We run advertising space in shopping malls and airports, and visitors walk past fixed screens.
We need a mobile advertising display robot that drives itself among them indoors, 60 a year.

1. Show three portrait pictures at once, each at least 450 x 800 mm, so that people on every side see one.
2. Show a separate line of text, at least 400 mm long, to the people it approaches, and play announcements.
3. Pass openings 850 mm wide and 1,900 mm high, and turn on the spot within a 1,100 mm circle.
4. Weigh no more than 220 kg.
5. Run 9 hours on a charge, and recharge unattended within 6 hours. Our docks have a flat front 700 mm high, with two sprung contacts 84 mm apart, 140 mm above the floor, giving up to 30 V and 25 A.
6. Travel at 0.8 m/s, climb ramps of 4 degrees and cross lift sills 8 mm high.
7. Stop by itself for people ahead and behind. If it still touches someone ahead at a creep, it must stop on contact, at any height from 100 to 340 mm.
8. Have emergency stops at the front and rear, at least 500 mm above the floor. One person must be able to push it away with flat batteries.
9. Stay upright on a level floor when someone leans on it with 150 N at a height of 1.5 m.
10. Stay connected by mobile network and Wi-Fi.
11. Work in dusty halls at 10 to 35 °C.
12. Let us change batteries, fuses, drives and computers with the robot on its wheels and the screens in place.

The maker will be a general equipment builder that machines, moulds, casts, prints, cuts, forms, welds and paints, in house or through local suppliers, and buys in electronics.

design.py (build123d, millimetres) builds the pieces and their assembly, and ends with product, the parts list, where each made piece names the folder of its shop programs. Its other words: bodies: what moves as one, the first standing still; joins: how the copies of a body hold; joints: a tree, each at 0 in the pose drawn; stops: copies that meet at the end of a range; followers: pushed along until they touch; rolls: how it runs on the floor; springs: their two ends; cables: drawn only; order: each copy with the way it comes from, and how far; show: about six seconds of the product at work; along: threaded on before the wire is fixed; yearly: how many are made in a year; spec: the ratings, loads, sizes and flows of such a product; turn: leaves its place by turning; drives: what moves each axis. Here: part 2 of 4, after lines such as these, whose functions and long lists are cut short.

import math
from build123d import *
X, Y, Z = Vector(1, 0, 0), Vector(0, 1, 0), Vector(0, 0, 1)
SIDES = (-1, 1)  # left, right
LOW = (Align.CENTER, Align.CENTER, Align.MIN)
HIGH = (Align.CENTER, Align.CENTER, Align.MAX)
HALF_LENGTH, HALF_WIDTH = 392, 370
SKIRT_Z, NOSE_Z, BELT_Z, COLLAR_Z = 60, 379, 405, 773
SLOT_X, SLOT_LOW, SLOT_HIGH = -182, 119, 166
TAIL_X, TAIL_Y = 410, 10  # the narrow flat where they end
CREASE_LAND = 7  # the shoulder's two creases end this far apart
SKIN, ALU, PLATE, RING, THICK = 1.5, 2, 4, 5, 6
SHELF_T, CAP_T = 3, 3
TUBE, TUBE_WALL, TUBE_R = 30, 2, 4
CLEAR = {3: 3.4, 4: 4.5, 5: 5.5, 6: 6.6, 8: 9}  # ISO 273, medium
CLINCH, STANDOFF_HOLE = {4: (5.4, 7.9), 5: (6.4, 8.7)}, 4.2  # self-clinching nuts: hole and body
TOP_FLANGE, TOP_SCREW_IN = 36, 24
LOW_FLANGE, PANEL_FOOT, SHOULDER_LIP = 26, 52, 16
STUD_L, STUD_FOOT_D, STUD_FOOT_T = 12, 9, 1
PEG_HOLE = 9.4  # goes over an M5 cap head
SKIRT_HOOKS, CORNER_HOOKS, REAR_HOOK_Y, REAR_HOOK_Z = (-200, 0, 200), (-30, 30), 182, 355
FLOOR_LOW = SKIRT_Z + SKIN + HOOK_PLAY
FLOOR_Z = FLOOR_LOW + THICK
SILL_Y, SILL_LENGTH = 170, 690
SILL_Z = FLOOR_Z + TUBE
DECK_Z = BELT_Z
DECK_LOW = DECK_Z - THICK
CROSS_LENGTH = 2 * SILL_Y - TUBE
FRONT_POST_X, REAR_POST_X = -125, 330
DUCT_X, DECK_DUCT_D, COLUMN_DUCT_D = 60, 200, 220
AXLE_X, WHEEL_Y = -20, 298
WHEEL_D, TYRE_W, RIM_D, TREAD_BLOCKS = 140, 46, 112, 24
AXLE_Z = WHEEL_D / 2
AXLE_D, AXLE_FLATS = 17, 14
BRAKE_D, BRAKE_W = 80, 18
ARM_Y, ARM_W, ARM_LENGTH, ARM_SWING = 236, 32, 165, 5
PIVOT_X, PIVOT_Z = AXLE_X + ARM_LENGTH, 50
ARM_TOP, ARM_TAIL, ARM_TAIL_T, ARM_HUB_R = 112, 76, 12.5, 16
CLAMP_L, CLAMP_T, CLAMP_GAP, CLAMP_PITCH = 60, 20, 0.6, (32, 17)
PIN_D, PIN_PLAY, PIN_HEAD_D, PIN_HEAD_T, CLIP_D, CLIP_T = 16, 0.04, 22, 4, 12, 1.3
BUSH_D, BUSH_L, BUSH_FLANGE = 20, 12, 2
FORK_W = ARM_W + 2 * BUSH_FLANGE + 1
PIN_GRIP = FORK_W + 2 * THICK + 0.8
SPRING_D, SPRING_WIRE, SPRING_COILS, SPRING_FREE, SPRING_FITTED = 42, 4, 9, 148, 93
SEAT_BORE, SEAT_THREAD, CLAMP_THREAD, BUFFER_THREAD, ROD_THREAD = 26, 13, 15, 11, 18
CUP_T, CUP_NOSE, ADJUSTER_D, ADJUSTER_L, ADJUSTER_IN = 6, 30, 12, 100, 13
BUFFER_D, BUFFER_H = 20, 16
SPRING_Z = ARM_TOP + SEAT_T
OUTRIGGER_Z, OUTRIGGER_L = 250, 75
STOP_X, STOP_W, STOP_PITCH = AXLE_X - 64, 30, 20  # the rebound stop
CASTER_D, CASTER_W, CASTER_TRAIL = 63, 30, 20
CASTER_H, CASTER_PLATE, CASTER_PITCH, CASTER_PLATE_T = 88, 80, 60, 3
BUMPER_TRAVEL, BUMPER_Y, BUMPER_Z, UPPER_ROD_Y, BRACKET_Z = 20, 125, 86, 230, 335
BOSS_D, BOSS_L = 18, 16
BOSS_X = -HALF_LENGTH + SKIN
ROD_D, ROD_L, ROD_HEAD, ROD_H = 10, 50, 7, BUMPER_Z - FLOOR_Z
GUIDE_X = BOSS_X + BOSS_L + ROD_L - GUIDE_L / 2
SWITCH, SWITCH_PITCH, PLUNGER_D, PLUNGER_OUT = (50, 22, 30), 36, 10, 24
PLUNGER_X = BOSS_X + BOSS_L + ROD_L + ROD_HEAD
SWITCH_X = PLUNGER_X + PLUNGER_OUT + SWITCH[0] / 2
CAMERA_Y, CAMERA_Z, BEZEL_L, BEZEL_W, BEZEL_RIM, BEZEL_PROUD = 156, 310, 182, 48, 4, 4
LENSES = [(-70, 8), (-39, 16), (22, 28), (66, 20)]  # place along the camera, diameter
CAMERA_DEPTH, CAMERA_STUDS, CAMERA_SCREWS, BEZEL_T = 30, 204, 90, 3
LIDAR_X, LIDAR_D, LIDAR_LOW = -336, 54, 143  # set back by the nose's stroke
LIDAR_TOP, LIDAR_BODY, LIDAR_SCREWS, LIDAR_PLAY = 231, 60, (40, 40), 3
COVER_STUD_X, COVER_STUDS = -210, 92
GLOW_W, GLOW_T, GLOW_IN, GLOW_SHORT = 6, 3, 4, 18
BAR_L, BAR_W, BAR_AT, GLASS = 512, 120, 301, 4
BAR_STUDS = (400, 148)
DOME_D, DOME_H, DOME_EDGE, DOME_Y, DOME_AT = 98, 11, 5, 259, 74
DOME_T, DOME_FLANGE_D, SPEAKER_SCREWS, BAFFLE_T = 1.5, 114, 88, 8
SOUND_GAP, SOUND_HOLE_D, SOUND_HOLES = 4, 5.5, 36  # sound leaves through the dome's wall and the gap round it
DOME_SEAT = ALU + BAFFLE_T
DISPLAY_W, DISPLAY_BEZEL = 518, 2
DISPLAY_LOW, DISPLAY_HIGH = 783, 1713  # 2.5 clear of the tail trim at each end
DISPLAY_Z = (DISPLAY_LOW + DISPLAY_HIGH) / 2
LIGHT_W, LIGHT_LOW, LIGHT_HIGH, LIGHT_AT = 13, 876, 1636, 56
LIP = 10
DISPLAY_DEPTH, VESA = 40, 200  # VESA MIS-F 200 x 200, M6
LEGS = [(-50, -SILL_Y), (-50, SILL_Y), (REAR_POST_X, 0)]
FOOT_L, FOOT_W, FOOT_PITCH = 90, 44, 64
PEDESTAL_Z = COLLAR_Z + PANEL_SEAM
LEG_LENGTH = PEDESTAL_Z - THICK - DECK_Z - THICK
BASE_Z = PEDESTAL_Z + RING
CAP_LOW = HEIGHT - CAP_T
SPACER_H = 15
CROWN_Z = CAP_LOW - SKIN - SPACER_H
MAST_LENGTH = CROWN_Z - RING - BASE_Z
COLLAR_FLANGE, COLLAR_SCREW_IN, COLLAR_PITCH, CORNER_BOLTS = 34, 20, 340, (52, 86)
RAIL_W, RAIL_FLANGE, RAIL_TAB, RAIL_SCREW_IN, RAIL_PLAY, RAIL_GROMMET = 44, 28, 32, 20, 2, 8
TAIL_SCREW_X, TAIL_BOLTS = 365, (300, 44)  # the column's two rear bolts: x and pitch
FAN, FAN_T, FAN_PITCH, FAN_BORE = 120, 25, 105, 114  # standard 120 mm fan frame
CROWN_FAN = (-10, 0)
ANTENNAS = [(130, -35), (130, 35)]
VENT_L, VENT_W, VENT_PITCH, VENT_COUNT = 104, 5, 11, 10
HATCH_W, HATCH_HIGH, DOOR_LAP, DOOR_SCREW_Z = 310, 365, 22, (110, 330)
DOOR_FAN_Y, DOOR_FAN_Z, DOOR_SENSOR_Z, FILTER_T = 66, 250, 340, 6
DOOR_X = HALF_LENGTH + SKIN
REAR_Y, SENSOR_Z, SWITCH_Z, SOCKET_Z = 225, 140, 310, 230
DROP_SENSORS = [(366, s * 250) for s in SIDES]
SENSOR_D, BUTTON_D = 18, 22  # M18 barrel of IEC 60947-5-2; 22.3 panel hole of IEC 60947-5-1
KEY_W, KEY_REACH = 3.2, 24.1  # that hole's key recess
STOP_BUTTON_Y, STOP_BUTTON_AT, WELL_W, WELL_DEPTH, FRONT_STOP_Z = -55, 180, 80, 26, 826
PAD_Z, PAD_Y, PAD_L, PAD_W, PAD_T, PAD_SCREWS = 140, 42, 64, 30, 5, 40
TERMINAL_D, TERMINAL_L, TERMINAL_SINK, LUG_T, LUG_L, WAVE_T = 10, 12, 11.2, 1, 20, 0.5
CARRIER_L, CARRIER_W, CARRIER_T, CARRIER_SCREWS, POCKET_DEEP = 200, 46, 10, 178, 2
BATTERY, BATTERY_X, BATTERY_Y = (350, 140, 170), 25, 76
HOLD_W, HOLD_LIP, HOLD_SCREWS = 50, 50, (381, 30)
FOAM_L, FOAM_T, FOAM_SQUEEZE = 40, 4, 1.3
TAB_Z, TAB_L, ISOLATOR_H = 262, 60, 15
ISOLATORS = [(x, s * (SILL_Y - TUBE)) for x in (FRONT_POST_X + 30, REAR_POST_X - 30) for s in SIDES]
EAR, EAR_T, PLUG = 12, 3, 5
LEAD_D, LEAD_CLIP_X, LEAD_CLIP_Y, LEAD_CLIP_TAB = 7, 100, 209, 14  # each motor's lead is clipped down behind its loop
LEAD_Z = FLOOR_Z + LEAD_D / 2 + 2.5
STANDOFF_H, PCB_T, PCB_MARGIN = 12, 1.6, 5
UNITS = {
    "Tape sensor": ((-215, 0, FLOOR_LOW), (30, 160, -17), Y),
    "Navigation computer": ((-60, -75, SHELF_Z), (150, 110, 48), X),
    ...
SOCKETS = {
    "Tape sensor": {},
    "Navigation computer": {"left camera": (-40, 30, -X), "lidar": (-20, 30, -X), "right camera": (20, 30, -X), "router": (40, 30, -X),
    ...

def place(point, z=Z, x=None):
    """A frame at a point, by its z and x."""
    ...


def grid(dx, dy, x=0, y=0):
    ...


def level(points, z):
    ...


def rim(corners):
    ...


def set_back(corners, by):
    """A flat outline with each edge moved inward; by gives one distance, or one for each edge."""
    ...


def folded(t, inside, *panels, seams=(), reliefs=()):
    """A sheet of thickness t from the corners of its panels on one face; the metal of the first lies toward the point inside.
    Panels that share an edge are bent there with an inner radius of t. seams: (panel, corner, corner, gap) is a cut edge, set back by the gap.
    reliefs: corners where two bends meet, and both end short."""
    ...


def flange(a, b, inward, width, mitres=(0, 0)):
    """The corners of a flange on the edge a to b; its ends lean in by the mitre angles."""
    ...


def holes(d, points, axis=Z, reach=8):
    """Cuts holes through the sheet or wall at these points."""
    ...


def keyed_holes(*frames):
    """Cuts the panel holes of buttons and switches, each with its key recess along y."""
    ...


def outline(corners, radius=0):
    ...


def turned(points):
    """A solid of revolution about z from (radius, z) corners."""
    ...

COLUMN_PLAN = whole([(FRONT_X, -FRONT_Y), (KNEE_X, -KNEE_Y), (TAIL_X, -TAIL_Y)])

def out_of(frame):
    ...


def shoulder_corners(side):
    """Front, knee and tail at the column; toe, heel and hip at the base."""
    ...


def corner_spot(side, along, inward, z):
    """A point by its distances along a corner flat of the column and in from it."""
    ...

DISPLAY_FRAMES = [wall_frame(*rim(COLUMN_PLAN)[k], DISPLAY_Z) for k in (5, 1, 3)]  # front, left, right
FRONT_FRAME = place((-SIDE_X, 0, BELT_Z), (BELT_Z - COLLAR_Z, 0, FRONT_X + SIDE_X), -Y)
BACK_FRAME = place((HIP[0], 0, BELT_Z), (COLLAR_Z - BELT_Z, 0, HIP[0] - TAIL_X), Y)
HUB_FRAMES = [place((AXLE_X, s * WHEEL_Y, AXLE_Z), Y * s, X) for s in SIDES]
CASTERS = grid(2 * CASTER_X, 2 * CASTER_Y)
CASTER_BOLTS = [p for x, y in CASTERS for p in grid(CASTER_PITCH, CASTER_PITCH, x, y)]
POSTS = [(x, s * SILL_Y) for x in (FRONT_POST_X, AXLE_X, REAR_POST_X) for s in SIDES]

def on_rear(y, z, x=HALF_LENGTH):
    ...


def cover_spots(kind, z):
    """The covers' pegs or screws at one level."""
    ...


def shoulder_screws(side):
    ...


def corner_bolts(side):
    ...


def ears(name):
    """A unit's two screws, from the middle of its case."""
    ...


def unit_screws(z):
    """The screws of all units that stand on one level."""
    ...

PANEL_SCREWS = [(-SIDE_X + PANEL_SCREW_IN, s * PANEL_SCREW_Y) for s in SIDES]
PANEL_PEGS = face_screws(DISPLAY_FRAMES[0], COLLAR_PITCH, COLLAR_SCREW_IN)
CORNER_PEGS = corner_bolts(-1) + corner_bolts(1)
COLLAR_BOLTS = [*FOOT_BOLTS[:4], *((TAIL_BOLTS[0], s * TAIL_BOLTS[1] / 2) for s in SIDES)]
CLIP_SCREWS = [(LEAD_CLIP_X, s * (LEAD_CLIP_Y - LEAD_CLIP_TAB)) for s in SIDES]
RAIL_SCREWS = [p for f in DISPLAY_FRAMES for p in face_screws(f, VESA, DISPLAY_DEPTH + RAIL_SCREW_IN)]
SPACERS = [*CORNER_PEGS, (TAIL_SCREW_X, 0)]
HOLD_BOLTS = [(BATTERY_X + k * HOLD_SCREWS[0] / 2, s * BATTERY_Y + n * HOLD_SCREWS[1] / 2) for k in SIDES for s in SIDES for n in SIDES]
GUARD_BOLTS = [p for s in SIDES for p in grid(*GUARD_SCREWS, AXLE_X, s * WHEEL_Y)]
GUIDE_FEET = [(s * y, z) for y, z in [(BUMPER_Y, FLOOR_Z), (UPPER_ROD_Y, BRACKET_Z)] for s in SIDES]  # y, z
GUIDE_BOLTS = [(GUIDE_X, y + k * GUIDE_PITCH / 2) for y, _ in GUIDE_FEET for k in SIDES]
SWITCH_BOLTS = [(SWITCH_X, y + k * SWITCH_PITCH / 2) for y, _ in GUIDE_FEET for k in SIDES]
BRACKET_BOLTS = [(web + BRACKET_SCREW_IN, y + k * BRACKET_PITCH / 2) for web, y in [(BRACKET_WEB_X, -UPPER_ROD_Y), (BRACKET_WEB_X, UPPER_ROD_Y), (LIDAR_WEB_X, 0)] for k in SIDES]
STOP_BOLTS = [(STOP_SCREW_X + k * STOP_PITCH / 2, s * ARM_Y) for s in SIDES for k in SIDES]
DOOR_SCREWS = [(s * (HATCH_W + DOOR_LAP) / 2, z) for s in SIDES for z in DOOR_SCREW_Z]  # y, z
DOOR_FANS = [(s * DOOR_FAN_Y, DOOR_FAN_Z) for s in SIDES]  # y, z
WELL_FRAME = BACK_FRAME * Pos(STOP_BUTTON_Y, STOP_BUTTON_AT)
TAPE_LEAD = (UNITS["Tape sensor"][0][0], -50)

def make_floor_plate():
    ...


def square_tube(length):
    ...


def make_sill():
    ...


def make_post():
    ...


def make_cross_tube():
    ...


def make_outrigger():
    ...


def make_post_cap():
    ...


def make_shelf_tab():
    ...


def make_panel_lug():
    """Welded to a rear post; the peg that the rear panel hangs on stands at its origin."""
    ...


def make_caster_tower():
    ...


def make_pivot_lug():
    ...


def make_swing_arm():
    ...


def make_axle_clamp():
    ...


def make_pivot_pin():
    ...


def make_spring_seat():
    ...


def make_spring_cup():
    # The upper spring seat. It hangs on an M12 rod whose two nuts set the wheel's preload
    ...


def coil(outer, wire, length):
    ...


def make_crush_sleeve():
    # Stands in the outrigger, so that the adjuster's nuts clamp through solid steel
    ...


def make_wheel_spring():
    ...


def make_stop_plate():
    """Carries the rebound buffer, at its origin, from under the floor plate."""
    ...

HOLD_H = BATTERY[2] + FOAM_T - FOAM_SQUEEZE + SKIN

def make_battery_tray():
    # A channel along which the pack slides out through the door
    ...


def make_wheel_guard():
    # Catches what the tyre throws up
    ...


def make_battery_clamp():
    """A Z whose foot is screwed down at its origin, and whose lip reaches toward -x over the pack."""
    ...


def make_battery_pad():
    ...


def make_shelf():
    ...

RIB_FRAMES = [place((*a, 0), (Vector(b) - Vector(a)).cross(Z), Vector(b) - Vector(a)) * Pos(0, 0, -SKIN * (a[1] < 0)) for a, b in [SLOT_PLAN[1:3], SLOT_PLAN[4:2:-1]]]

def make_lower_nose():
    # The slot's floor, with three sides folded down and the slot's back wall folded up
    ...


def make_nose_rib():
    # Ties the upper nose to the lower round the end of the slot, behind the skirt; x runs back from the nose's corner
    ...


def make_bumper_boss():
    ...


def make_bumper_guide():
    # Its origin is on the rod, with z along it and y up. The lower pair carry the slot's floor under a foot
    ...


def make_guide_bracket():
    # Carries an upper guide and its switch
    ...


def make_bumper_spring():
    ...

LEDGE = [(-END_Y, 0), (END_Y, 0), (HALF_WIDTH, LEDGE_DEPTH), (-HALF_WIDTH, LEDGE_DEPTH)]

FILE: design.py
def make_service_door():
    with BuildPart() as door:
        with BuildSketch(Plane.YZ.offset(HALF_LENGTH)):
            with Locations((0, (SKIRT_Z + HATCH_HIGH + DOOR_LAP) / 2)):
                RectangleRounded(HATCH_W + 2 * DOOR_LAP, HATCH_HIGH + DOOR_LAP - SKIRT_Z, 12)
            for d, points in [(CLEAR[5], DOOR_SCREWS), (FAN_BORE, DOOR_FANS), (CLEAR[4], [p for at in DOOR_FANS for p in grid(FAN_PITCH, FAN_PITCH, *at)]),
                              (SENSOR_D + 0.3, [(0, DOOR_SENSOR_Z)]), (CLINCH[5][0], [(s * CARRIER_SCREWS / 2, PAD_Z) for s in SIDES])]:
                with Locations(*points):
                    Circle(d / 2, mode=Mode.SUBTRACT)
            with Locations((0, PAD_Z)):  # the pads' terminals stand free of the steel
                RectangleRounded(2 * PAD_Y + PAD_SCREWS + 26, 26, 6, mode=Mode.SUBTRACT)
        extrude(amount=SKIN)
    return door.part


# Two screws hold each pad. Its current takes a third, whose nut clamps lug, sleeve and pad metal to metal; the sleeve stands free in the carrier
PAD_BOLTS = [(s * PAD_Y + k * PAD_SCREWS / 2, 0) for s in SIDES for k in SIDES]
TERMINALS = [(s * PAD_Y, 0) for s in SIDES]


def make_pad_carrier():
    with BuildPart() as carrier:
        with BuildSketch():
            RectangleRounded(CARRIER_L, CARRIER_W, 6)
        extrude(amount=CARRIER_T)
        with BuildSketch(Plane.XY.offset(CARRIER_T)):
            with Locations(*[(s * PAD_Y, 0) for s in SIDES]):
                RectangleRounded(PAD_L + 0.6, PAD_W + 0.6, 4)
        extrude(amount=-POCKET_DEEP, mode=Mode.SUBTRACT)
        holes(CLEAR[4], level(PAD_BOLTS, 0), reach=CARRIER_T)
        holes(TERMINAL_D + 1, level(TERMINALS, 0), reach=CARRIER_T)
        holes(CLEAR[5], [(s * CARRIER_SCREWS / 2, 0, 0) for s in SIDES], reach=CARRIER_T)
    return carrier.part


def make_charging_pad():
    with BuildPart() as pad:
        with BuildSketch():
            RectangleRounded(PAD_L, PAD_W, 4)
        extrude(amount=-PAD_T)
        with Locations(*[(s * PAD_SCREWS / 2, 0) for s in SIDES]):
            CounterSinkHole(CLEAR[4] / 2, 9 / 2, counter_sink_angle=90)
        CounterSinkHole(CLEAR[5] / 2, TERMINAL_SINK / 2, counter_sink_angle=90)
    return pad.part


# Shoulder. It carries nothing, and slides off to the rear with the column standing
INSIDE = (0, 0, (BELT_Z + COLLAR_Z) / 2)


def make_front_panel():
    # A hatch: its top flange catches two pegs under the column, and its foot swings in over two screws from below
    (top_left, toe_left), (top_right, toe_right) = ((c[0], c[3]) for c in map(shoulder_corners, SIDES))
    with BuildPart() as panel:
        add(folded(ALU, INSIDE, [toe_left, toe_right, top_right, top_left], flange(toe_left + Y * 3, toe_right - Y * 3, X, PANEL_FOOT, (46, 46)),
                   flange(top_left + Y * 4, top_right - Y * 4, X, COLLAR_FLANGE, (45, 45))))
        with BuildSketch(Plane(FRONT_FRAME)):
            with Locations((0, BAR_AT)):
                Rectangle(BAR_L + 2, BAR_W + 2)
            with Locations(*[(s * DOME_Y, DOME_AT) for s in SIDES]):
                Circle(DOME_D / 2 + SOUND_GAP)
        extrude(amount=-ALU, mode=Mode.SUBTRACT)
        holes(CLINCH[5][0], level(PANEL_SCREWS, BELT_Z))
        holes(PEG_HOLE + 0.6, level(PANEL_PEGS, COLLAR_Z))
    return panel.part


def make_speaker_baffle():
    with BuildPart() as baffle:
        with BuildSketch(Plane.XY.offset(-ALU)):
            RectangleRounded(DOME_FLANGE_D + 4, DOME_FLANGE_D + 4, 15)
            Circle(DOME_D / 2 + SOUND_GAP, mode=Mode.SUBTRACT)
            with Locations(*grid(SPEAKER_SCREWS, SPEAKER_SCREWS)):
                Circle(4 / 2, mode=Mode.SUBTRACT)
        extrude(amount=-BAFFLE_T)
    return baffle.part


def dome_line(offset):
    """The dome's section from the middle to the rim of its flange, offset inward from its face."""
    shoulder = DOME_D / 2 - DOME_EDGE
    crown = (shoulder**2 + DOME_H**2 - DOME_EDGE**2) / (2 * (DOME_H - DOME_EDGE))
    blend = Vector(0, DOME_H - crown) + Vector(shoulder, crown - DOME_H).normalized() * (crown - offset)
    wall, root, under = DOME_D / 2 - offset, DOME_T + offset, -DOME_SEAT - offset
    with BuildLine() as line:
        RadiusArc((0, DOME_H - offset), blend, crown - offset)
        RadiusArc(blend, (wall, 0), DOME_EDGE - offset)
        Line((wall, 0), (wall, under + root))
        RadiusArc((wall, under + root), (wall + root, under), -root)
        Line((wall + root, under), (DOME_FLANGE_D / 2, under))
    return line.wire()


def sound_holes():
    return [Rot(0, 0, 360 * k / SOUND_HOLES) * place((DOME_D / 2, 0, DOME_T + 0.2 + SOUND_HOLE_D / 2 - DOME_SEAT), X) for k in range(SOUND_HOLES)]


def make_speaker_dome():
    with BuildPart() as dome:
        with BuildSketch(Plane.XZ):
            with BuildLine():
                add([dome_line(0), dome_line(DOME_T)])
                Line((0, DOME_H), (0, DOME_H - DOME_T))
                Line((DOME_FLANGE_D / 2, -DOME_SEAT), (DOME_FLANGE_D / 2, -DOME_SEAT - DOME_T))
            make_face()
        revolve(axis=Axis.Z)
        with Locations(*sound_holes()):
            Cylinder(SOUND_HOLE_D / 2, 4 * DOME_T, mode=Mode.SUBTRACT)
    return dome.part


def make_left_facet():
    front, knee, _, toe, _, _ = shoulder_corners(-1)
    tip = [toe + (p - toe) * 0.075 for p in (knee, front)]  # the point is cut blunt
    with BuildPart() as facet:
        add(folded(ALU, INSIDE, [front, knee, *tip], flange(front + (knee - front) * 0.03, knee - (knee - front) * 0.02, Y, SHOULDER_LIP, (42, 20)),
                   seams=[(0, front, toe, ALU + 0.2), (0, knee, toe, 0.3)]))
    return facet.part


def make_right_facet():
    return mirror(make_left_facet(), Plane.XZ)


def make_left_shoulder():
    _, knee, tail, toe, heel, hip = shoulder_corners(-1)
    land = knee + (hip - heel).normalized() * CREASE_LAND
    along, foot = (tail - land).normalized(), (heel - toe).normalized()
    with BuildPart() as shoulder:  # its points at toe and hip are cut blunt
        add(folded(ALU, INSIDE, [toe + foot * 3, heel, knee, toe + (knee - toe) * 0.028], [knee, heel, hip, land], [land, hip + (land - hip) * 0.012, hip + (tail - hip) * 0.012, tail],
                   flange(toe + foot * 6, heel - foot * 30, Y, TOP_FLANGE, (46, 25)), flange(land + along * 30, tail - along * 4, Y, SHOULDER_LIP, (20, 58)),
                   seams=[(1, heel, hip, 1.7)]))
        holes(CLINCH[5][0], level(shoulder_screws(-1), BELT_Z), reach=3)
        holes(8, level(cover_spots("pegs", DECK_LOW)[:len(SKIRT_HOOKS)], BELT_Z), reach=3)  # room for the tips of the skirt's pegs
    return shoulder.part


def make_right_shoulder():
    return mirror(make_left_shoulder(), Plane.XZ)


def make_shoulder_back():
    (_, _, tail_left, _, _, hip_left), (_, _, tail_right, _, _, hip_right) = map(shoulder_corners, SIDES)
    with BuildPart() as back:
        extrude(Face(Wire.make_polygon(set_back([hip_left, hip_right, tail_right, tail_left], [0, ALU - 0.1, 0.3, ALU - 0.1]))), amount=ALU, dir=-out_of(BACK_FRAME))
        with BuildSketch(Plane(WELL_FRAME)):
            RectangleRounded(WELL_W, WELL_W, 3)
        extrude(amount=-ALU, mode=Mode.SUBTRACT)
    return back.part


def make_button_well():
    # Keeps the rear stop button inside the charging pads and the column's tail
    half, rise = WELL_W / 2, Z * (WELL_DEPTH - ALU)
    floor = level([(-half, -half), (half, -half), (half, half), (-half, half)], -WELL_DEPTH)
    seams = [(k, p, p + rise, 0.3) for k, edge in enumerate(rim(floor), 1) for p in edge]
    with BuildPart() as well:
        add(folded(ALU, Z * -2 * WELL_DEPTH, floor, *(flange(a, b, Z, rise.Z) for a, b in rim(floor)), seams=seams, reliefs=floor))
        keyed_holes(Pos(0, 0, -WELL_DEPTH))
    return well.part


# Pedestal and column frame
def make_pedestal_foot():
    with BuildPart() as foot:
        with BuildSketch():
            RectangleRounded(FOOT_W, FOOT_L, 6)
            with Locations((0, -FOOT_PITCH / 2), (0, FOOT_PITCH / 2)):
                Circle(CLEAR[6] / 2, mode=Mode.SUBTRACT)
        extrude(amount=THICK)
    return foot.part


def make_pedestal_leg():
    return square_tube(LEG_LENGTH)


def make_pedestal_plate():
    # The column's base is bolted straight onto it, inside the shoulder's lips
    corner, side, tail, front = 56, SHOULDER_LIP + 6, 58, 76
    with BuildPart() as plate:
        extrude(Pos(0, 0, PEDESTAL_Z - THICK) * outline(set_back(COLUMN_PLAN, [corner, side, tail, side, corner, front]), 5), amount=THICK)
        holes(COLUMN_DUCT_D + 16, [(DUCT_X, 0, PEDESTAL_Z)])
        holes(8, level([*LEGS, *RAIL_SCREWS[2:]], PEDESTAL_Z))  # vents, and room for the tips of the rails' screws
        holes(6, level(COLLAR_BOLTS, PEDESTAL_Z))
    return plate.part


def make_column_base():
    with BuildPart() as base:
        extrude(Pos(0, 0, PEDESTAL_Z) * outline(COLUMN_PLAN, 3), amount=RING)
        holes(COLUMN_DUCT_D, [(DUCT_X, 0, BASE_Z)])
        holes(8, level(LEGS, BASE_Z))  # vents
        holes(CLEAR[6], level(COLLAR_BOLTS, BASE_Z))
        holes(5, level([*RAIL_SCREWS, *PANEL_PEGS, *SPACERS], BASE_Z))
    return base.part


def make_column_post():
    return square_tube(MAST_LENGTH)


def make_column_crown():
    with BuildPart() as crown:
        extrude(Pos(0, 0, CROWN_Z - RING) * outline(set_back(COLUMN_PLAN, [6, 13, 30, 13, 6, 13]), 5), amount=RING)
        holes(FAN_BORE, level([CROWN_FAN], CROWN_Z))
        holes(CLEAR[4], level(grid(FAN_PITCH, FAN_PITCH, *CROWN_FAN), CROWN_Z))
        holes(12.5, level(ANTENNAS, CROWN_Z))
        holes(5, level([*RAIL_SCREWS, *SPACERS], CROWN_Z))
    return crown.part


def make_display_rail():
    """A channel from end to end. Its web lies on a display's back, at z = 0, and its origin is level with the display's middle.
    Its foot is screwed down; its top ends short of the crown, and is pinned there in a rubber grommet."""
    low, high, x = BASE_Z - DISPLAY_Z, CROWN_Z - RING - RAIL_PLAY - DISPLAY_Z, RAIL_W / 2
    web = level([(-x, low), (x, low), (x, high), (-x, high)], 0)
    seams = [(k, p, p - Z * RAIL_TAB, ALU + 0.3) for k, edge in enumerate(rim(web), 1) for p in edge]
    with BuildPart() as rail:
        add(folded(ALU, -Z, web, *(flange(a, b, -Z, width) for (a, b), width in zip(rim(web), (RAIL_TAB, RAIL_FLANGE) * 2)), seams=seams, reliefs=web))
        holes(CLEAR[6], [(0, s * VESA / 2, 0) for s in SIDES])
        holes(CLEAR[5], [(0, low, -RAIL_SCREW_IN)], Y)
        holes(RAIL_GROMMET, [(0, high, -RAIL_SCREW_IN)], Y)
    return rail.part


# The column's covers
def light_frame(side):
    middle = corner_spot(side, LIGHT_AT, 0, (LIGHT_LOW + LIGHT_HIGH) / 2)
    outward = middle - corner_spot(side, LIGHT_AT, 1, middle.Z)
    return place(middle, outward, Z.cross(outward))


FRONT_STOP_FRAME = light_frame(1) * Pos(0, FRONT_STOP_Z - (LIGHT_LOW + LIGHT_HIGH) / 2)


def make_left_corner():
    width = math.dist(*COLUMN_PLAN[:2])
    low, high = ([corner_spot(-1, along, 0, z) for along in (0, width, 16, width - 8)] for z in (BASE_Z, CAP_LOW))
    with BuildPart() as cover:
        add(folded(SKIN, (0, 0, DISPLAY_Z), [low[0], low[1], high[1], high[0]], flange(low[0], high[0], Y, LIP),
                   flange(low[2], low[3], Y, COLLAR_FLANGE, (10, 30)), flange(high[2], high[3], Y, COLLAR_FLANGE, (10, 30))))
        with BuildSketch(Plane(light_frame(-1))):
            Rectangle(LIGHT_W + 0.6, LIGHT_HIGH - LIGHT_LOW + 1.6)
        extrude(amount=-SKIN, mode=Mode.SUBTRACT)
        holes(PEG_HOLE, level(corner_bolts(-1), BASE_Z))  # drop over two pegs
        holes(CLEAR[5], level(corner_bolts(-1), CAP_LOW))
    return cover.part


def make_right_corner():
    with BuildPart() as cover:
        add(mirror(make_left_corner(), Plane.XZ, mode=Mode.PRIVATE))
        keyed_holes(FRONT_STOP_FRAME)  # the stop button at the front
    return cover.part


def make_light_lens():
    with BuildPart() as lens:
        with BuildSketch(Plane.XY.offset(-SKIN)):
            RectangleRounded(LIGHT_W, LIGHT_HIGH - LIGHT_LOW, 1)
        extrude(amount=ALU)
    return lens.part


def make_tail_trim():
    face = [Vector(TAIL_X, y, z) for y, z in [(-TAIL_Y, BASE_Z), (TAIL_Y, BASE_Z), (TAIL_Y, CAP_LOW), (-TAIL_Y, CAP_LOW)]]
    reach = TAIL_X - TAIL_SCREW_X + 10
    with BuildPart() as trim:
        add(folded(SKIN, (0, 0, DISPLAY_Z), face, flange(face[0], face[1], -X, reach), flange(face[2], face[3], -X, reach)))
        holes(CLEAR[5], [(TAIL_SCREW_X, 0, z) for z in (BASE_Z, CAP_LOW)])
        holes(5, [(TAIL_X, 0, LIGHT_LOW + 10)], X)
    return trim.part


def make_top_cap():  # plastic, so that it passes radio
    with BuildPart() as cap:
        with BuildSketch(Plane.XY.offset(CAP_LOW)):
            add(outline(COLUMN_PLAN, 3))
            with Locations(CROWN_FAN):
                with GridLocations(0, VENT_PITCH, 1, VENT_COUNT):
                    SlotOverall(VENT_L, VENT_W, mode=Mode.SUBTRACT)
            with Locations(*SPACERS):
                Circle(CLEAR[6] / 2, mode=Mode.SUBTRACT)
        extrude(amount=CAP_T)
    return cap.part


# Bought: hub servo motor with brake. Origin in the middle of the wheel, z outward along the axle
HUB_SHOULDER = ARM_Y + ARM_W / 2 - WHEEL_Y
HUB_END = HUB_SHOULDER - ARM_W - 1
HUB_BEARINGS = (-23, 9)


def make_hub_stator():
    with BuildPart() as stator:
        with BuildSketch():  # 27 wound teeth
            Circle(49)
            with PolarLocations(42, 27):
                Rectangle(16, 3, mode=Mode.SUBTRACT)
            Circle(28, mode=Mode.SUBTRACT)
        extrude(amount=16, both=True)
        Cylinder(29, 6)
        with Locations((0, 0, HUB_END)):
            Cylinder(AXLE_D / 2, HUB_BEARINGS[1] + 10 - HUB_END, align=LOW)
            with Locations(*[(0, s * (AXLE_FLATS / 2 + 2)) for s in SIDES]):
                Box(AXLE_D, 4, ARM_W + 1, align=LOW, mode=Mode.SUBTRACT)
    return stator.part


def make_hub_rotor():
    r = RIM_D / 2
    with BuildPart() as rotor:  # shell with its ring of magnets and two side covers
        add(turned([(0, 25), (20, 25), (24, 22), (r, 22), (r, -22), (24, -22), (22, -24), (10, -24), (10, -23), (17.5, -23), (17.5, -13), (22, -13), (22, -18),
                    (49.7, -18), (49.7, 18), (22, 18), (22, 9), (17.5, 9), (17.5, 19), (12, 19), (12, 21), (0, 21)]))
        with Locations((0, 0, 22)):
            with PolarLocations(48, 6):
                Cylinder(3.5, 2, align=LOW)
    return rotor.part


def make_hub_bearing():
    return coil(35, (35 - AXLE_D) / 2 - 0.1, 10)


def make_hub_encoder():
    with BuildPart() as encoder:
        with BuildSketch(Plane.XY.offset(-3)):
            Circle(24)
            Circle(AXLE_D / 2, mode=Mode.SUBTRACT)
        extrude(amount=-7)
    return encoder.part


def make_hub_brake():
    with BuildPart() as brake:
        with BuildSketch(Plane.XY.offset(HUB_SHOULDER + 3)):
            Circle(BRAKE_D / 2)
            Circle(AXLE_D / 2, mode=Mode.SUBTRACT)
        extrude(amount=BRAKE_W)
        chamfer(brake.edges().filter_by(GeomType.CIRCLE).group_by(SortBy.RADIUS)[-1], 2)
    return brake.part


def make_tyre():
    r, half = WHEEL_D / 2, TYRE_W / 2
    with BuildPart() as tyre:
        with BuildSketch(Plane.XZ) as section:
            with BuildLine():
                Polyline((r - 10, half), (RIM_D / 2, half), (RIM_D / 2, -half), (r - 10, -half))
                ThreePointArc((r - 10, -half), (r, 0), (r - 10, half))
            make_face()
        revolve(axis=Axis.Z)
        for side in SIDES:  # tread
            with PolarLocations(r - 3, TREAD_BLOCKS, start_angle=side * 90 / TREAD_BLOCKS):
                with Locations(Pos(0, 0, side * 15) * Rot(0, -side * 27, 0)):
                    Box(7, 3, 22, mode=Mode.SUBTRACT)
    return tyre.part


# Bought: swivel caster. Origin on the floor under the swivel
def make_caster_plate():
    with BuildPart() as plate:
        with BuildSketch(Plane.XY.offset(CASTER_H)):
            RectangleRounded(CASTER_PLATE, CASTER_PLATE, 10)
            with Locations(*grid(CASTER_PITCH, CASTER_PITCH)):
                Circle(CLEAR[8] / 2, mode=Mode.SUBTRACT)
        extrude(amount=-CASTER_PLATE_T)
        with Locations((0, 0, CASTER_H - CASTER_PLATE_T)):
            Cylinder(25, 6, align=HIGH)
            Cylinder(6, 15, align=HIGH)
    return plate.part


def make_caster_fork():
    top, axle, inner = CASTER_H - CASTER_PLATE_T - 6, CASTER_D / 2, CASTER_W / 2 + 1
    with BuildPart() as fork:
        with Locations((0, 0, top)):
            Cylinder(26, 9, align=HIGH)
            Hole(6.1)
        with BuildSketch(Plane.XZ.offset(inner), Plane.XZ.offset(-inner - 2.5)) as leg:
            Polygon((-17, top - 8), (CASTER_TRAIL - 6, axle - 8), (CASTER_TRAIL + 10, axle - 8), (CASTER_TRAIL + 2, top - 16), (17, top - 8), align=None)
            fillet(leg.vertices().group_by(Axis.Y)[0], 6)
        extrude(amount=2.5)
        with Locations(place((CASTER_TRAIL, 0, axle), Y)):
            Cylinder(4, 2 * inner + 8)
    return fork.part


def make_caster_wheel():
    with BuildPart() as wheel:
        Cylinder(CASTER_D / 2, CASTER_W)
        fillet(wheel.edges().filter_by(GeomType.CIRCLE), 6)
        with BuildSketch(*[Plane.XY.offset(s * CASTER_W / 2) for s in SIDES]):
            Circle(CASTER_D / 2 - 9)
            Circle(10, mode=Mode.SUBTRACT)
        extrude(amount=2, both=True, mode=Mode.SUBTRACT)
        Hole(4.1)
    return wheel.part


# Bought: small mechanical parts
def make_bush():
    return turned([(PIN_D / 2 + 0.02, BUSH_FLANGE), (13, BUSH_FLANGE), (13, 0), (BUSH_D / 2 + 0.02, 0), (BUSH_D / 2 + 0.02, 0.5 - BUSH_L), (BUSH_D / 2 - 0.5, -BUSH_L), (PIN_D / 2 + 0.02, -BUSH_L)])


def make_clip():
    with BuildPart() as clip:
        with BuildSketch():
            Circle(23 / 2)
            Circle(CLIP_D / 2, mode=Mode.SUBTRACT)
            with Locations((8, 0)):
                Rectangle(16, CLIP_D - 1.8, mode=Mode.SUBTRACT)
        extrude(amount=CLIP_T)
    return clip.part


def rubber_mount(height, stud, tapped=0):
    with BuildPart() as mount:
        Cylinder(BUFFER_D / 2, height, align=LOW)
        Cylinder(stud / 2, 8, align=HIGH)
        if tapped:
            with Locations((0, 0, height)):
                Hole(stud / 2, tapped)
    return mount.part


def make_tube_plug():
    bore, corner = TUBE - 2 * TUBE_WALL, TUBE_R - TUBE_WALL
    with BuildPart() as plug:
        with BuildSketch():
            RectangleRounded(TUBE, TUBE, TUBE_R)
        extrude(amount=3)
        with BuildSketch():
            RectangleRounded(bore, bore, corner)
            Rectangle(bore - 4, bore - 4, mode=Mode.SUBTRACT)
        extrude(amount=-11)
    return plug.part


def make_guide_rod():
    with BuildPart() as rod:  # ISO 7379 shoulder screw
        Cylinder(8 / 2, 13, align=HIGH)
        Cylinder(ROD_D / 2, ROD_L, align=LOW)
        with Locations((0, 0, ROD_L)):
            Cylinder(16 / 2, ROD_HEAD, align=LOW)
        extrude(Pos(0, 0, ROD_L + ROD_HEAD) * hexagon(5), amount=-4, mode=Mode.SUBTRACT)
    return rod.part


def make_adjuster_rod():
    with BuildPart() as rod:
        Cylinder(ADJUSTER_D / 2, ADJUSTER_L, align=HIGH)
        chamfer(rod.edges().filter_by(GeomType.CIRCLE), 0.6)
    return rod.part


def hexagon(across):
    with BuildSketch() as shape:
        RegularPolygon(across / 2, 6, major_radius=False)
    return shape.sketch


def make_spacer():
    with BuildPart() as spacer:
        extrude(hexagon(8), amount=SPACER_H)
        Cylinder(5 / 2, 7, align=HIGH)
        with Locations((0, 0, SPACER_H)):
            Hole(5 / 2, 10)
    return spacer.part


def grommet(hole, sheet, bore):
    """For a hole in a sheet whose top is z = 0."""
    r = hole / 2
    return turned([(bore / 2, 2), (r + 3, 2), (r + 3, 0), (r, 0), (r, -sheet), (r + 3, -sheet), (r + 3, -sheet - 2), (bore / 2, -sheet - 2)])


def make_lead_bush():
    return turned([(3, 1.5), (8, 1.5), (8, 0), (6, 0), (6, 1 - THICK), (3, 1 - THICK)])


def make_rail_grommet():
    # Its flange fills the gap between a rail's top and the crown
    r = RAIL_GROMMET / 2
    return turned([(2.5, RAIL_PLAY), (r + 3, RAIL_PLAY), (r + 3, 0), (r, 0), (r, -2 * ALU), (2.5, -2 * ALU)])


def make_lead_clip():
    """Origin at its screw; the lead runs along x."""
    r = LEAD_Z - FLOOR_Z
    with BuildPart() as clip:
        with BuildSketch(Plane.YZ):
            with Locations((-LEAD_CLIP_TAB, r)):
                Circle(r)
            Polygon((-LEAD_CLIP_TAB, 0), (7, 0), (7, 2), (-LEAD_CLIP_TAB, 2), align=None)
            with Locations((-LEAD_CLIP_TAB, r)):
                Circle(LEAD_D / 2 + 0.1, mode=Mode.SUBTRACT)
        extrude(amount=6, both=True)
        holes(CLEAR[5], [(0, 0, 0)])
    return clip.part


def make_ring_lug():
    with BuildPart() as lug:
        with BuildSketch():
            Circle(TERMINAL_D / 2)
            Rectangle(6, LUG_L / 2 + 2, align=(Align.CENTER, Align.MAX))
            Circle(5.3 / 2, mode=Mode.SUBTRACT)
        extrude(amount=LUG_T)
        with Locations(place((0, -LUG_L, 3), Y)):
            Cylinder(3, LUG_L / 2, align=LOW)
    return lug.part


# Bought: screws and nuts, to their standards
def cap_screw(d, length):
    head, key = {3: (5.5, 2.5), 4: (7, 3), 5: (8.5, 4), 6: (10, 5), 8: (13, 6)}[d]
    with BuildPart() as screw:
        add(turned([(0, -length), (d / 2 - 0.4, -length), (d / 2, 0.4 - length), (d / 2, 0), (head / 2, 0), (head / 2, 0.9 * d), (0.45 * head, d), (0, d)]))
        extrude(Pos(0, 0, d) * hexagon(key), amount=-0.55 * d, mode=Mode.SUBTRACT)
    return screw.part


def button_screw(d, length):
    head, key = {3: (5.7, 2), 4: (7.6, 2.5), 5: (9.5, 3), 6: (10.5, 4)}[d]
    with BuildPart() as screw:
        add(turned([(0, -length), (d / 2 - 0.4, -length), (d / 2, 0.4 - length), (d / 2, 0), (head / 2, 0), (head / 2, 0.08 * d), (0.44 * head, 0.25 * d), (0.65 * key, 0.55 * d), (0, 0.55 * d)]))
        extrude(Pos(0, 0, 0.55 * d) * hexagon(key), amount=-0.33 * d, mode=Mode.SUBTRACT)
    return screw.part


def sunk_screw(d, length):
    head, key = 2.24 * d, {4: 2.5, 5: 3}[d]
    with BuildPart() as screw:
        add(turned([(0, -length), (d / 2, -length), (d / 2, (d - head) / 2), (head / 2, 0), (0, 0)]))
        extrude(hexagon(key), amount=-0.45 * d, mode=Mode.SUBTRACT)
    return screw.part


def nut(d, across, height):
    with BuildPart() as part:
        extrude(hexagon(across), amount=height)
        Hole(d / 2)
    return part.part


def lock_nut(d, across, body, height):
    with BuildPart() as part:
        add(nut(d, across, body))
        add(turned([(d / 2, body), (0.47 * across, body), (0.47 * across, height - 0.1 * d), (0.4 * across, height), (d / 2, height)]))
    return part.part


def clinch_nut(d):
    shank, body = (size / 2 for size in CLINCH[d])
    return turned([(d / 2, 2), (body, 2), (body, 0), (shank, 0), (shank, -0.9), (d / 2, -0.9)])


def make_weld_stud():
    with BuildPart() as stud:
        Cylinder(4 / 2, STUD_L, align=LOW)
        chamfer(stud.edges().group_by(Axis.Z)[-1], 0.4)
        Cylinder(STUD_FOOT_D / 2, STUD_FOOT_T, align=LOW)
    return stud.part


# Bought: screens, lights and sensors. z points out of the robot
DISPLAY_SOCKETS = {"video": Vector(-20, -210, -32), "power": Vector(20, -210, -32)}

def make_display():
    height = DISPLAY_HIGH - DISPLAY_LOW
    with BuildPart() as display:
        Box(DISPLAY_W, height, 10, align=HIGH)
        Box(DISPLAY_W - 90, height - 90, 25, align=HIGH)  # back pan
        Box(280, 420, DISPLAY_DEPTH, align=HIGH)  # its power and control boards
        with Locations(*DISPLAY_SOCKETS.values()):
            Box(16, 2 * PLUG, 8)
        holes(6, level(grid(VESA, VESA), -DISPLAY_DEPTH), reach=12)
    return display.part


def make_screen():
    with BuildPart() as screen:
        Box(DISPLAY_W - 2 * DISPLAY_BEZEL, DISPLAY_HIGH - DISPLAY_LOW - 2 * DISPLAY_BEZEL, GLASS, align=LOW)
    return screen.part


def make_bar_display():
    with BuildPart() as display:
        with Locations((0, 0, -ALU)):
            Box(BAR_L + 10, BAR_W + 10, 14, align=HIGH)
            with Locations(*[(s * BAR_STUDS[0] / 2, 0, -STUD_FOOT_T) for s in SIDES]):
                Box(20, BAR_STUDS[1] + 12, EAR_T, align=HIGH)
            with Locations((0, -30, -14)):
                Box(12, 8, PLUG, align=HIGH)
        holes(CLEAR[4], level(grid(*BAR_STUDS), -ALU))
    return display.part


def make_bar_screen():
    with BuildPart() as screen:
        with Locations((0, 0, -ALU)):
            Box(BAR_L, BAR_W, ALU + GLASS, align=LOW)
    return screen.part


SPEAKER_FACE, SPEAKER_DEPTH = -DOME_SEAT - DOME_T, DOME_SEAT + 40


def make_speaker():
    z = SPEAKER_FACE
    with BuildPart() as speaker:
        with BuildSketch(Plane.XY.offset(z)):
            RectangleRounded(SPEAKER_SCREWS + 14, SPEAKER_SCREWS + 14, 7)
            Circle(46, mode=Mode.SUBTRACT)
        extrude(amount=-EAR_T)
        with Locations(*level(grid(SPEAKER_SCREWS, SPEAKER_SCREWS), z)):
            Cylinder(4.5, DOME_T, align=LOW)
        add(turned([(47, z - 1), (47, z - 5), (26, z - 24), (30, z - 24), (30, -SPEAKER_DEPTH), (0, -SPEAKER_DEPTH), (0, z - 14), (12, z - 18), (44, z - 1)]))
        holes(CLEAR[4], level(grid(SPEAKER_SCREWS, SPEAKER_SCREWS), z))
    return speaker.part


def make_camera():
    with BuildPart() as camera:
        with BuildSketch(Plane.XY.offset(-CAMERA_DEPTH)):
            SlotOverall(BEZEL_L - 2 * BEZEL_RIM - 0.8, BEZEL_W - 2 * BEZEL_RIM - 0.8)
        extrude(amount=CAMERA_DEPTH + BEZEL_PROUD - 1)
        for x, d in LENSES:
            holes(d, [(x, 0, BEZEL_PROUD - 1)], reach=3)
        with Locations((0, 0, -CAMERA_DEPTH)):
            Box(11, 7, PLUG, align=HIGH)
        holes(4, [(s * CAMERA_SCREWS / 2, 0, -CAMERA_DEPTH) for s in SIDES])
    return camera.part


def lens(d):
    with BuildPart() as glass:
        Cylinder(d / 2, 3, align=LOW)
        fillet(glass.edges().group_by(Axis.Z)[-1], 1.5)
    return glass.part


LIDAR_SOCKETS = {"data": Vector(LIDAR_BODY / 2, -12, -26), "stop": Vector(LIDAR_BODY / 2, 12, -26)}


def make_lidar():
    """It hangs upside down; origin at the foot that its screws go into."""
    with BuildPart() as lidar:
        with BuildSketch():
            RectangleRounded(LIDAR_BODY, LIDAR_BODY, 6)
        extrude(amount=-LIDAR_BODY)
        Cylinder(LIDAR_D / 2, LIDAR_TOP - LIDAR_LOW, align=HIGH)
        fillet(lidar.edges().group_by(Axis.Z)[0], 3)
        with Locations(*LIDAR_SOCKETS.values()):
            Box(2 * PLUG, 12, 8)
        holes(4, level(grid(*LIDAR_SCREWS), 0), reach=10)
    return lidar.part


def make_nose_light():
    """Silicone strip along the ledge's front and sides; origin at the middle of its front edge."""
    with BuildPart() as light:
        with BuildSketch():
            add(outline(set_back(LEDGE, [GLOW_IN, GLOW_IN, GLOW_SHORT, GLOW_IN])))
            add(outline(set_back(LEDGE, [GLOW_IN + GLOW_W, GLOW_IN + GLOW_W, 0, GLOW_IN + GLOW_W])), mode=Mode.SUBTRACT)
        extrude(amount=GLOW_T)
    return light.part


def make_light_bar():
    with BuildPart() as bar:
        with Locations((0, 0, -SKIN)):
            Box(LIGHT_W + 13, LIGHT_HIGH - LIGHT_LOW + 20, 10, align=HIGH)
    return bar.part


def make_tail_light():
    with BuildPart() as light:
        Box(LIGHT_W, LIGHT_HIGH - LIGHT_LOW, GLOW_T, align=LOW)
    return light.part


def make_range_sensor():
    return turned([(0, 2), (6, 2), (6, 3), (11, 3), (11, 0), (SENSOR_D / 2, 0), (SENSOR_D / 2, -24), (5, -24), (5, -32), (0, -32)])


def panel_device(*section):
    """A button or switch for a 22.3 hole, with the lug that lies in the hole's key recess."""
    with BuildPart() as device:
        add(turned(section))
        Box(KEY_W - 0.2, KEY_REACH - BUTTON_D / 2 - 0.4, SKIN - 0.2, align=(Align.CENTER, Align.MIN, Align.MAX))
    return device.part


def make_stop_button():
    with BuildPart() as button:
        add(panel_device((0, 30), (20, 30), (20, 20), (9, 17), (9, 6), (15, 5), (15, 0), (BUTTON_D / 2, 0), (BUTTON_D / 2, -14), (10, -14), (10, -36), (0, -36)))
        fillet(button.edges().group_by(Axis.Z)[-1], 6)
    return button.part


def make_reset_button():
    return panel_device((0, 4), (10, 4), (10, 5), (14, 5), (14, 0), (BUTTON_D / 2, 0), (BUTTON_D / 2, -14), (10, -14), (10, -36), (0, -36))


def make_release_switch():
    with BuildPart() as switch:
        add(panel_device((0, 9), (9, 9), (9, 5), (14, 5), (14, 0), (BUTTON_D / 2, 0), (BUTTON_D / 2, -14), (10, -14), (10, -36), (0, -36)))
        with Locations((0, 0, 9)):  # keyway
            Box(2, 9, 12, mode=Mode.SUBTRACT)
    return switch.part


def make_main_switch():
    with BuildPart() as switch:
        add(panel_device((0, 4), (20, 4), (22, 0), (BUTTON_D / 2, 0), (BUTTON_D / 2, -14), (10.5, -14), (10.5, -40), (0, -40)))
        with BuildSketch(Plane.XY.offset(4)):
            SlotOverall(38, 9)
        extrude(amount=10)
    return switch.part


def make_charge_socket():
    return panel_device((0, -8), (8, -8), (8, 4), (14, 4), (14, 0), (BUTTON_D / 2, 0), (BUTTON_D / 2, -14), (9, -14), (9, -28), (0, -28))


def make_bumper_switch():
    with BuildPart() as switch:
        Box(*SWITCH, align=LOW)
        with BuildSketch():
            SlotOverall(SWITCH_PITCH + 12, 12, rotation=90)
        extrude(amount=EAR_T)
        holes(PLUNGER_D + 0.2, [(-SWITCH[0] / 2, 0, ROD_H)], X, PLUNGER_OUT + 14)
        holes(CLEAR[4], [(0, s * SWITCH_PITCH / 2, 0) for s in SIDES])
    return switch.part


def make_plunger():
    with BuildPart() as plunger:
        Cylinder(PLUNGER_D / 2, PLUNGER_OUT + 14, align=LOW)
        chamfer(plunger.edges().group_by(Axis.Z)[0], 0.5)
    return plunger.part


# Bought: supply, electronics and cooling
BATTERY_SOCKETS = {"plus": (50, 140, X), "minus": (50, 110, X), "can in": (-50, 140, X), "can out": (-50, 110, X)}


def socket_at(size, socket):
    """The middle of a socket on a case: by x and y on the lid, by its place along a side and its height there."""
    u, v, way = socket
    return Vector(u, v, size[2]) if way.Z else Vector(way.X * size[0] / 2, u, v) if way.X else Vector(u, way.Y * size[1] / 2, v)


def make_battery():
    with BuildPart() as battery:
        with BuildSketch():
            RectangleRounded(*BATTERY[:2], 8)
        extrude(amount=BATTERY[2])
        chamfer(battery.edges().group_by(Axis.Z)[-1], 3)
        with Locations(*[socket_at(BATTERY, s) for s in BATTERY_SOCKETS.values()]):
            Box(2 * PLUG, 14, 14)
        with Locations((BATTERY[0] / 2, 0, 130)):  # grip
            Box(50, 70, 24, mode=Mode.SUBTRACT)
    return battery.part


def cased_unit(name, fins=0):
    _, size, way = UNITS[name]
    (length, width, height), up = size, math.copysign(1, size[2])
    with BuildPart() as unit:
        with BuildSketch():
            RectangleRounded(length, width, 3)
        extrude(amount=height)
        with BuildSketch():
            RectangleRounded(*((length + 2 * EAR, 24) if way == X else (24, width + 2 * EAR)), 3)
        extrude(amount=up * EAR_T)
        holes(CLEAR[4], ears(name))
        if fins:
            with Locations((0, 0, height)):
                with GridLocations(0, (width - 12) / fins, 1, fins):
                    Box(length, 5, 12, mode=Mode.SUBTRACT)
        for socket in SOCKETS[name].values():
            with Locations(place(socket_at(size, socket), socket[2])):
                Box(10, 10, PLUG, align=LOW)
    return unit.part


def make_fan():
    with BuildPart() as fan:
        with BuildSketch():
            RectangleRounded(FAN, FAN, 6)
            Circle(FAN_BORE / 2, mode=Mode.SUBTRACT)
            with Locations(*grid(FAN_PITCH, FAN_PITCH)):
                Circle(4.3 / 2, mode=Mode.SUBTRACT)
        extrude(amount=-FAN_T)
        with Locations((0, 0, -FAN_T)):
            Cylinder(21, FAN_T - 2, align=LOW)
            Box(FAN - 2, 5, 2, align=LOW)
            Box(5, FAN - 2, 2, align=LOW)
        with PolarLocations(36, 7):
            with Locations(Pos(0, 0, 1 - FAN_T / 2) * Rot(35, 0, 0)):
                Box(36, 24, 1.5)
    return fan.part


def make_filter():
    with BuildPart() as guard:
        with BuildSketch():
            RectangleRounded(FAN + 4, FAN + 4, 8)
            with GridLocations(0, 8, 1, 12):
                SlotOverall(FAN_PITCH - 14, 5, mode=Mode.SUBTRACT)
            with Locations(*grid(FAN_PITCH, FAN_PITCH)):
                Circle(CLEAR[4] / 2, mode=Mode.SUBTRACT)
        extrude(amount=FILTER_T)
    return guard.part


def make_antenna():
    return turned([(0, 11), (19, 11), (22, 8), (22, 0), (6, 0), (6, -14), (0, -14)])


# Where the copies stand
def standing(points, z, axis=Z):
    return [place(p, axis) for p in level(points, z)]


def behind(frames, points, depth):
    """Places on the inner side of a panel, pointing inward."""
    return [f * Pos(x, y, -depth) * Rot(180, 0, 0) for f in frames for x, y in points]


def pair(pitch):
    return [(s * pitch / 2, 0) for s in SIDES]


ARM_FRAMES = [place((AXLE_X, s * ARM_Y, AXLE_Z), Y, -X) for s in SIDES]
SPRING_SPOTS = [(AXLE_X, s * ARM_Y) for s in SIDES]
SPRING_TOP = SPRING_Z + SPRING_FITTED
PIN_FRAMES = [place((PIVOT_X, s * (ARM_Y + FORK_W / 2 + THICK), PIVOT_Z), -Y * s, X) for s in SIDES]
BOSS_FRAMES = [place((BOSS_X, y, z + ROD_H), X, Y) for y, z in GUIDE_FEET]
COVER_STUD_FRAMES = standing([(COVER_STUD_X, s * COVER_STUDS / 2) for s in SIDES], SLOT_HIGH + SKIN)
RAIL_FRAMES = [f * Pos(s * VESA / 2, 0, -DISPLAY_DEPTH) for f in DISPLAY_FRAMES for s in SIDES]
SENSOR_FRAMES = [on_rear(-REAR_Y, SENSOR_Z), on_rear(REAR_Y, SENSOR_Z), on_rear(0, DOOR_SENSOR_Z, DOOR_X)]
DROP_FRAMES = standing(DROP_SENSORS, FLOOR_LOW, -Z)
BUTTON_FRAMES = [WELL_FRAME * Pos(0, 0, -WELL_DEPTH), FRONT_STOP_FRAME]
CARRIER_FRAME = on_rear(0, PAD_Z, DOOR_X)
PAD_FACE = CARRIER_T - POCKET_DEEP + PAD_T
LUG_DEPTH = TERMINAL_L - CARRIER_T + POCKET_DEEP
LUG_FRAMES = behind([CARRIER_FRAME], TERMINALS, LUG_DEPTH)
FAN_FRAMES = [*standing([CROWN_FAN], CROWN_Z - RING), *(on_rear(*at) for at in DOOR_FANS)]
FAN_SCREWS = grid(FAN_PITCH, FAN_PITCH)
TAIL_LIGHT_FRAME = on_rear(0, (LIGHT_LOW + LIGHT_HIGH) / 2, TAIL_X)
BATTERY_Z = FLOOR_Z + SKIN
HOLD_FRAMES = [place((BATTERY_X + k * HOLD_SCREWS[0] / 2, s * BATTERY_Y, BATTERY_Z), Z, X * k) for k in SIDES for s in SIDES]
PEG_FRAMES = [*standing(cover_spots("pegs", FLOOR_Z), FLOOR_Z), *standing(cover_spots("pegs", REAR_HOOK_Z), REAR_HOOK_Z), *standing(cover_spots("pegs", DECK_LOW), DECK_LOW, -Z),
              *standing(PANEL_PEGS, PEDESTAL_Z, -Z), *standing(CORNER_PEGS, BASE_Z)]

if __name__ == "__main__":
    m3x6, m4x8, m4x12, m4x35, m4x40 = (button_screw(*size) for size in [(3, 6), (4, 8), (4, 12), (4, 35), (4, 40)])
    m5x8, m5x12, m5x16, m5x35, m6x10 = (button_screw(*size) for size in [(5, 8), (5, 12), (5, 16), (5, 35), (6, 10)])
    peg, cap5x20, cap6x12, cap6x25, cap6x30, cap8x20 = (cap_screw(*size) for size in [(5, 6), (5, 20), (6, 12), (6, 25), (6, 30), (8, 20)])
    nut5, nut12, thin_nut12, sensor_nut, panel_nut = (nut(*size) for size in [(5, 8, 4.7), (12, 18, 10.8), (12, 18, 6), (SENSOR_D, 24, 4), (BUTTON_D, 27, 4)])
    nut4, nut8, pad_screw, terminal_screw = lock_nut(4, 7, 3.2, 5), lock_nut(8, 13, 6.8, 9.2), sunk_screw(4, 20), sunk_screw(5, 25)
    clinch5, weld_stud, standoff = clinch_nut(5), make_weld_stud(), coil(STANDOFF_HOLE, (STANDOFF_HOLE - 3) / 2, STANDOFF_H)
    sleeve, wave_washer = (coil(TERMINAL_D, (TERMINAL_D - 5.3) / 2, length) for length in (TERMINAL_L, WAVE_T))
    buffer, isolator = rubber_mount(BUFFER_H, 6), rubber_mount(ISOLATOR_H, 5, 6)

    def copies(piece, places):
        return [at * piece for at in places]

    assembly = Compound(children=[
        make_floor_plate(),  # Floor plate-1
        *copies(make_sill(), [place((-SILL_LENGTH / 2, s * SILL_Y, SILL_Z - TUBE / 2), X, Y) for s in SIDES]),  # Sill
        *copies(make_post(), standing(POSTS, SILL_Z)),  # Post
        *copies(make_post_cap(), standing(POSTS, DECK_LOW - THICK)),  # Post cap
        place((REAR_POST_X, CROSS_LENGTH / 2, DECK_LOW - TUBE / 2), -Y, X) * make_cross_tube(),  # Cross tube-1
        *copies(make_outrigger(), [place((AXLE_X, s * (SILL_Y + TUBE / 2), OUTRIGGER_Z + TUBE / 2), Y * s, X) for s in SIDES]),  # Outrigger
        *copies(make_shelf_tab(), standing(ISOLATORS, TAB_Z)),  # Shelf tab
        *copies(make_panel_lug(), standing(cover_spots("pegs", REAR_HOOK_Z), REAR_HOOK_Z)),  # Panel lug
        *copies(make_caster_tower(), [Pos(x, y) * Rot(0, 0, 180 * (y < 0)) for x, y in CASTERS]),  # Caster tower
        *copies(make_pivot_lug(), [place((PIVOT_X, s * ARM_Y + (k * (FORK_W + THICK) + THICK) / 2, PIVOT_Z), -Y, X) for s in SIDES for k in SIDES]),  # Pivot lug
        *copies(make_tube_plug(), [place((k * SILL_LENGTH / 2, s * SILL_Y, SILL_Z - TUBE / 2), X * k) for k in SIDES for s in SIDES]
                + [place((AXLE_X, s * (SILL_Y + TUBE / 2 + OUTRIGGER_L), OUTRIGGER_Z + TUBE / 2), Y * s) for s in SIDES]),  # Tube plug
        *copies(make_caster_plate(), standing(CASTERS, 0)),  # Caster plate
        *copies(make_caster_fork(), standing(CASTERS, 0)),  # Caster fork
        *copies(make_caster_wheel(), [place((x + CASTER_TRAIL, y, CASTER_D / 2), Y) for x, y in CASTERS]),  # Caster wheel
        *copies(cap8x20, standing(CASTER_BOLTS, CASTER_H - CASTER_PLATE_T, -Z)),  # Caster screw
        *copies(nut8, standing(CASTER_BOLTS, CASTER_H + PLATE)),  # Caster nut
        *copies(make_swing_arm(), ARM_FRAMES),  # Swing arm
        *copies(make_bush(), [place((PIVOT_X, s * ARM_Y + k * ARM_W / 2, PIVOT_Z), Y * k) for s in SIDES for k in SIDES]),  # Bush
        *copies(make_pivot_pin(), PIN_FRAMES),  # Pivot pin
        *copies(make_clip(), [f * Pos(0, 0, PIN_GRIP) * Rot(0, 0, 90 * s) for f, s in zip(PIN_FRAMES, SIDES)]),  # Clip
        *copies(make_axle_clamp(), standing(SPRING_SPOTS, AXLE_Z)),  # Axle clamp
        *copies(cap6x30, standing([p for x, y in SPRING_SPOTS for p in grid(*CLAMP_PITCH, x, y)], AXLE_Z - CLAMP_GAP / 2 - CLAMP_T, -Z)),  # Clamp screw
        *copies(make_spring_seat(), standing(SPRING_SPOTS, ARM_TOP)),  # Spring seat
        *copies(cap6x25, standing(SPRING_SPOTS, AXLE_Z + CLAMP_GAP / 2 + SEAT_BORE, -Z)),  # Seat screw
        *copies(make_wheel_spring(), standing(SPRING_SPOTS, SPRING_Z)),  # Wheel spring
        *copies(make_spring_cup(), standing(SPRING_SPOTS, SPRING_TOP)),  # Spring cup
        *copies(make_crush_sleeve(), standing(SPRING_SPOTS, OUTRIGGER_Z + TUBE_WALL)),  # Crush sleeve
        *copies(make_adjuster_rod(), standing(SPRING_SPOTS, SPRING_TOP + CUP_T - ADJUSTER_IN + ADJUSTER_L)),  # Adjuster rod
        *copies(thin_nut12, standing(SPRING_SPOTS, SPRING_TOP + CUP_T)),  # Cup nut
        *copies(nut12, standing(SPRING_SPOTS, OUTRIGGER_Z, -Z) + standing(SPRING_SPOTS, OUTRIGGER_Z + TUBE)),  # Adjuster nut
        *copies(make_stop_plate(), [place((STOP_X, s * ARM_Y, FLOOR_LOW), Z, -X) for s in SIDES]),  # Stop plate
        *copies(cap6x12, standing(STOP_BOLTS, FLOOR_LOW - THICK, -Z)),  # Stop screw
        *copies(buffer, standing(SPRING_SPOTS, SPRING_TOP - CUP_NOSE, -Z) + standing([(STOP_X, s * ARM_Y) for s in SIDES], FLOOR_LOW)),  # Buffer
        *copies(make_hub_stator(), HUB_FRAMES),  # Hub stator
        *copies(make_hub_encoder(), HUB_FRAMES),  # Hub encoder
        *copies(make_hub_brake(), HUB_FRAMES),  # Hub brake
        *copies(make_hub_rotor(), HUB_FRAMES),  # Hub rotor
        *copies(make_hub_bearing(), [f * Pos(0, 0, z) for f in HUB_FRAMES for z in HUB_BEARINGS]),  # Hub bearing
        *copies(make_tyre(), HUB_FRAMES),  # Tyre
        *copies(make_wheel_guard(), [Pos(AXLE_X, s * WHEEL_Y, FLOOR_Z) for s in SIDES]),  # Wheel guard
        *copies(m5x8, standing(GUARD_BOLTS, FLOOR_Z + SKIN)),  # Guard screw
        make_lower_nose(),  # Lower nose-1
        *copies(make_nose_rib(), RIB_FRAMES),  # Nose rib
        *copies(make_bumper_boss(), BOSS_FRAMES),  # Bumper boss
        *copies(make_guide_rod(), [f * Pos(0, 0, BOSS_L) for f in BOSS_FRAMES]),  # Guide rod
        *copies(make_bumper_spring(), [f * Pos(0, 0, BOSS_L) for f in BOSS_FRAMES]),  # Bumper spring
        *copies(make_bumper_guide(), [f * Pos(0, 0, GUIDE_X - BOSS_X) for f in BOSS_FRAMES]),  # Bumper guide
        *copies(make_guide_bracket(), [Pos(0, s * UPPER_ROD_Y) for s in SIDES]),  # Guide bracket
        *copies(m5x12, standing(BRACKET_BOLTS, DECK_Z)),  # Bracket screw
        *copies(cap5x20, standing(GUIDE_BOLTS[:4], FLOOR_LOW, -Z) + standing(GUIDE_BOLTS[4:], BRACKET_Z - PLATE, -Z)),  # Guide screw
        *copies(make_bumper_switch(), [Pos(SWITCH_X, y, z) for y, z in GUIDE_FEET]),  # Bumper switch
        *copies(make_plunger(), [f * Pos(0, 0, PLUNGER_X - BOSS_X) for f in BOSS_FRAMES]),  # Plunger
        *copies(m4x8, standing(SWITCH_BOLTS[:4], FLOOR_Z + EAR_T) + standing(SWITCH_BOLTS[4:], BRACKET_Z + EAR_T)),  # Switch screw
        *copies(make_battery_tray(), [Pos(BATTERY_X, s * BATTERY_Y, FLOOR_Z) for s in SIDES]),  # Battery tray
        *copies(make_battery(), [Pos(BATTERY_X, s * BATTERY_Y, BATTERY_Z) for s in SIDES]),  # Battery
        *copies(make_battery_pad(), [f * Pos((BATTERY[0] - HOLD_SCREWS[0] - FOAM_L) / 2 - 5, 0, HOLD_H - SKIN - FOAM_T) for f in HOLD_FRAMES]),  # Battery pad
        *copies(make_battery_clamp(), HOLD_FRAMES),  # Battery clamp
        *copies(m6x10, standing(HOLD_BOLTS, BATTERY_Z + SKIN)),  # Battery screw
        Pos(UNITS["Servo drive"][0]) * cased_unit("Servo drive"),  # Servo drive-1
        Pos(UNITS["Release unit"][0]) * cased_unit("Release unit"),  # Release unit-1
        Pos(UNITS["Dock relay"][0]) * cased_unit("Dock relay"),  # Dock relay-1
        Pos(UNITS["Regulator"][0]) * cased_unit("Regulator"),  # Regulator-1
        *copies(make_lead_clip(), [place(p, Z, -X * s) for p, s in zip(level(CLIP_SCREWS, FLOOR_Z), SIDES)]),  # Lead clip
        *copies(m5x8, standing(CLIP_SCREWS, FLOOR_Z + 2)),  # Lead clip screw
        Pos(*TAPE_LEAD, FLOOR_Z) * make_lead_bush(),  # Lead bush-1
        Pos(UNITS["Tape sensor"][0]) * cased_unit("Tape sensor"),  # Tape sensor-1
        *copies(m4x8, [place(p - Z * EAR_T, -Z) for p in unit_screws(FLOOR_LOW)]),  # Tape sensor screw
        *copies(isolator, standing(ISOLATORS, TAB_Z + THICK)),  # Isolator
        make_shelf(),  # Shelf-1
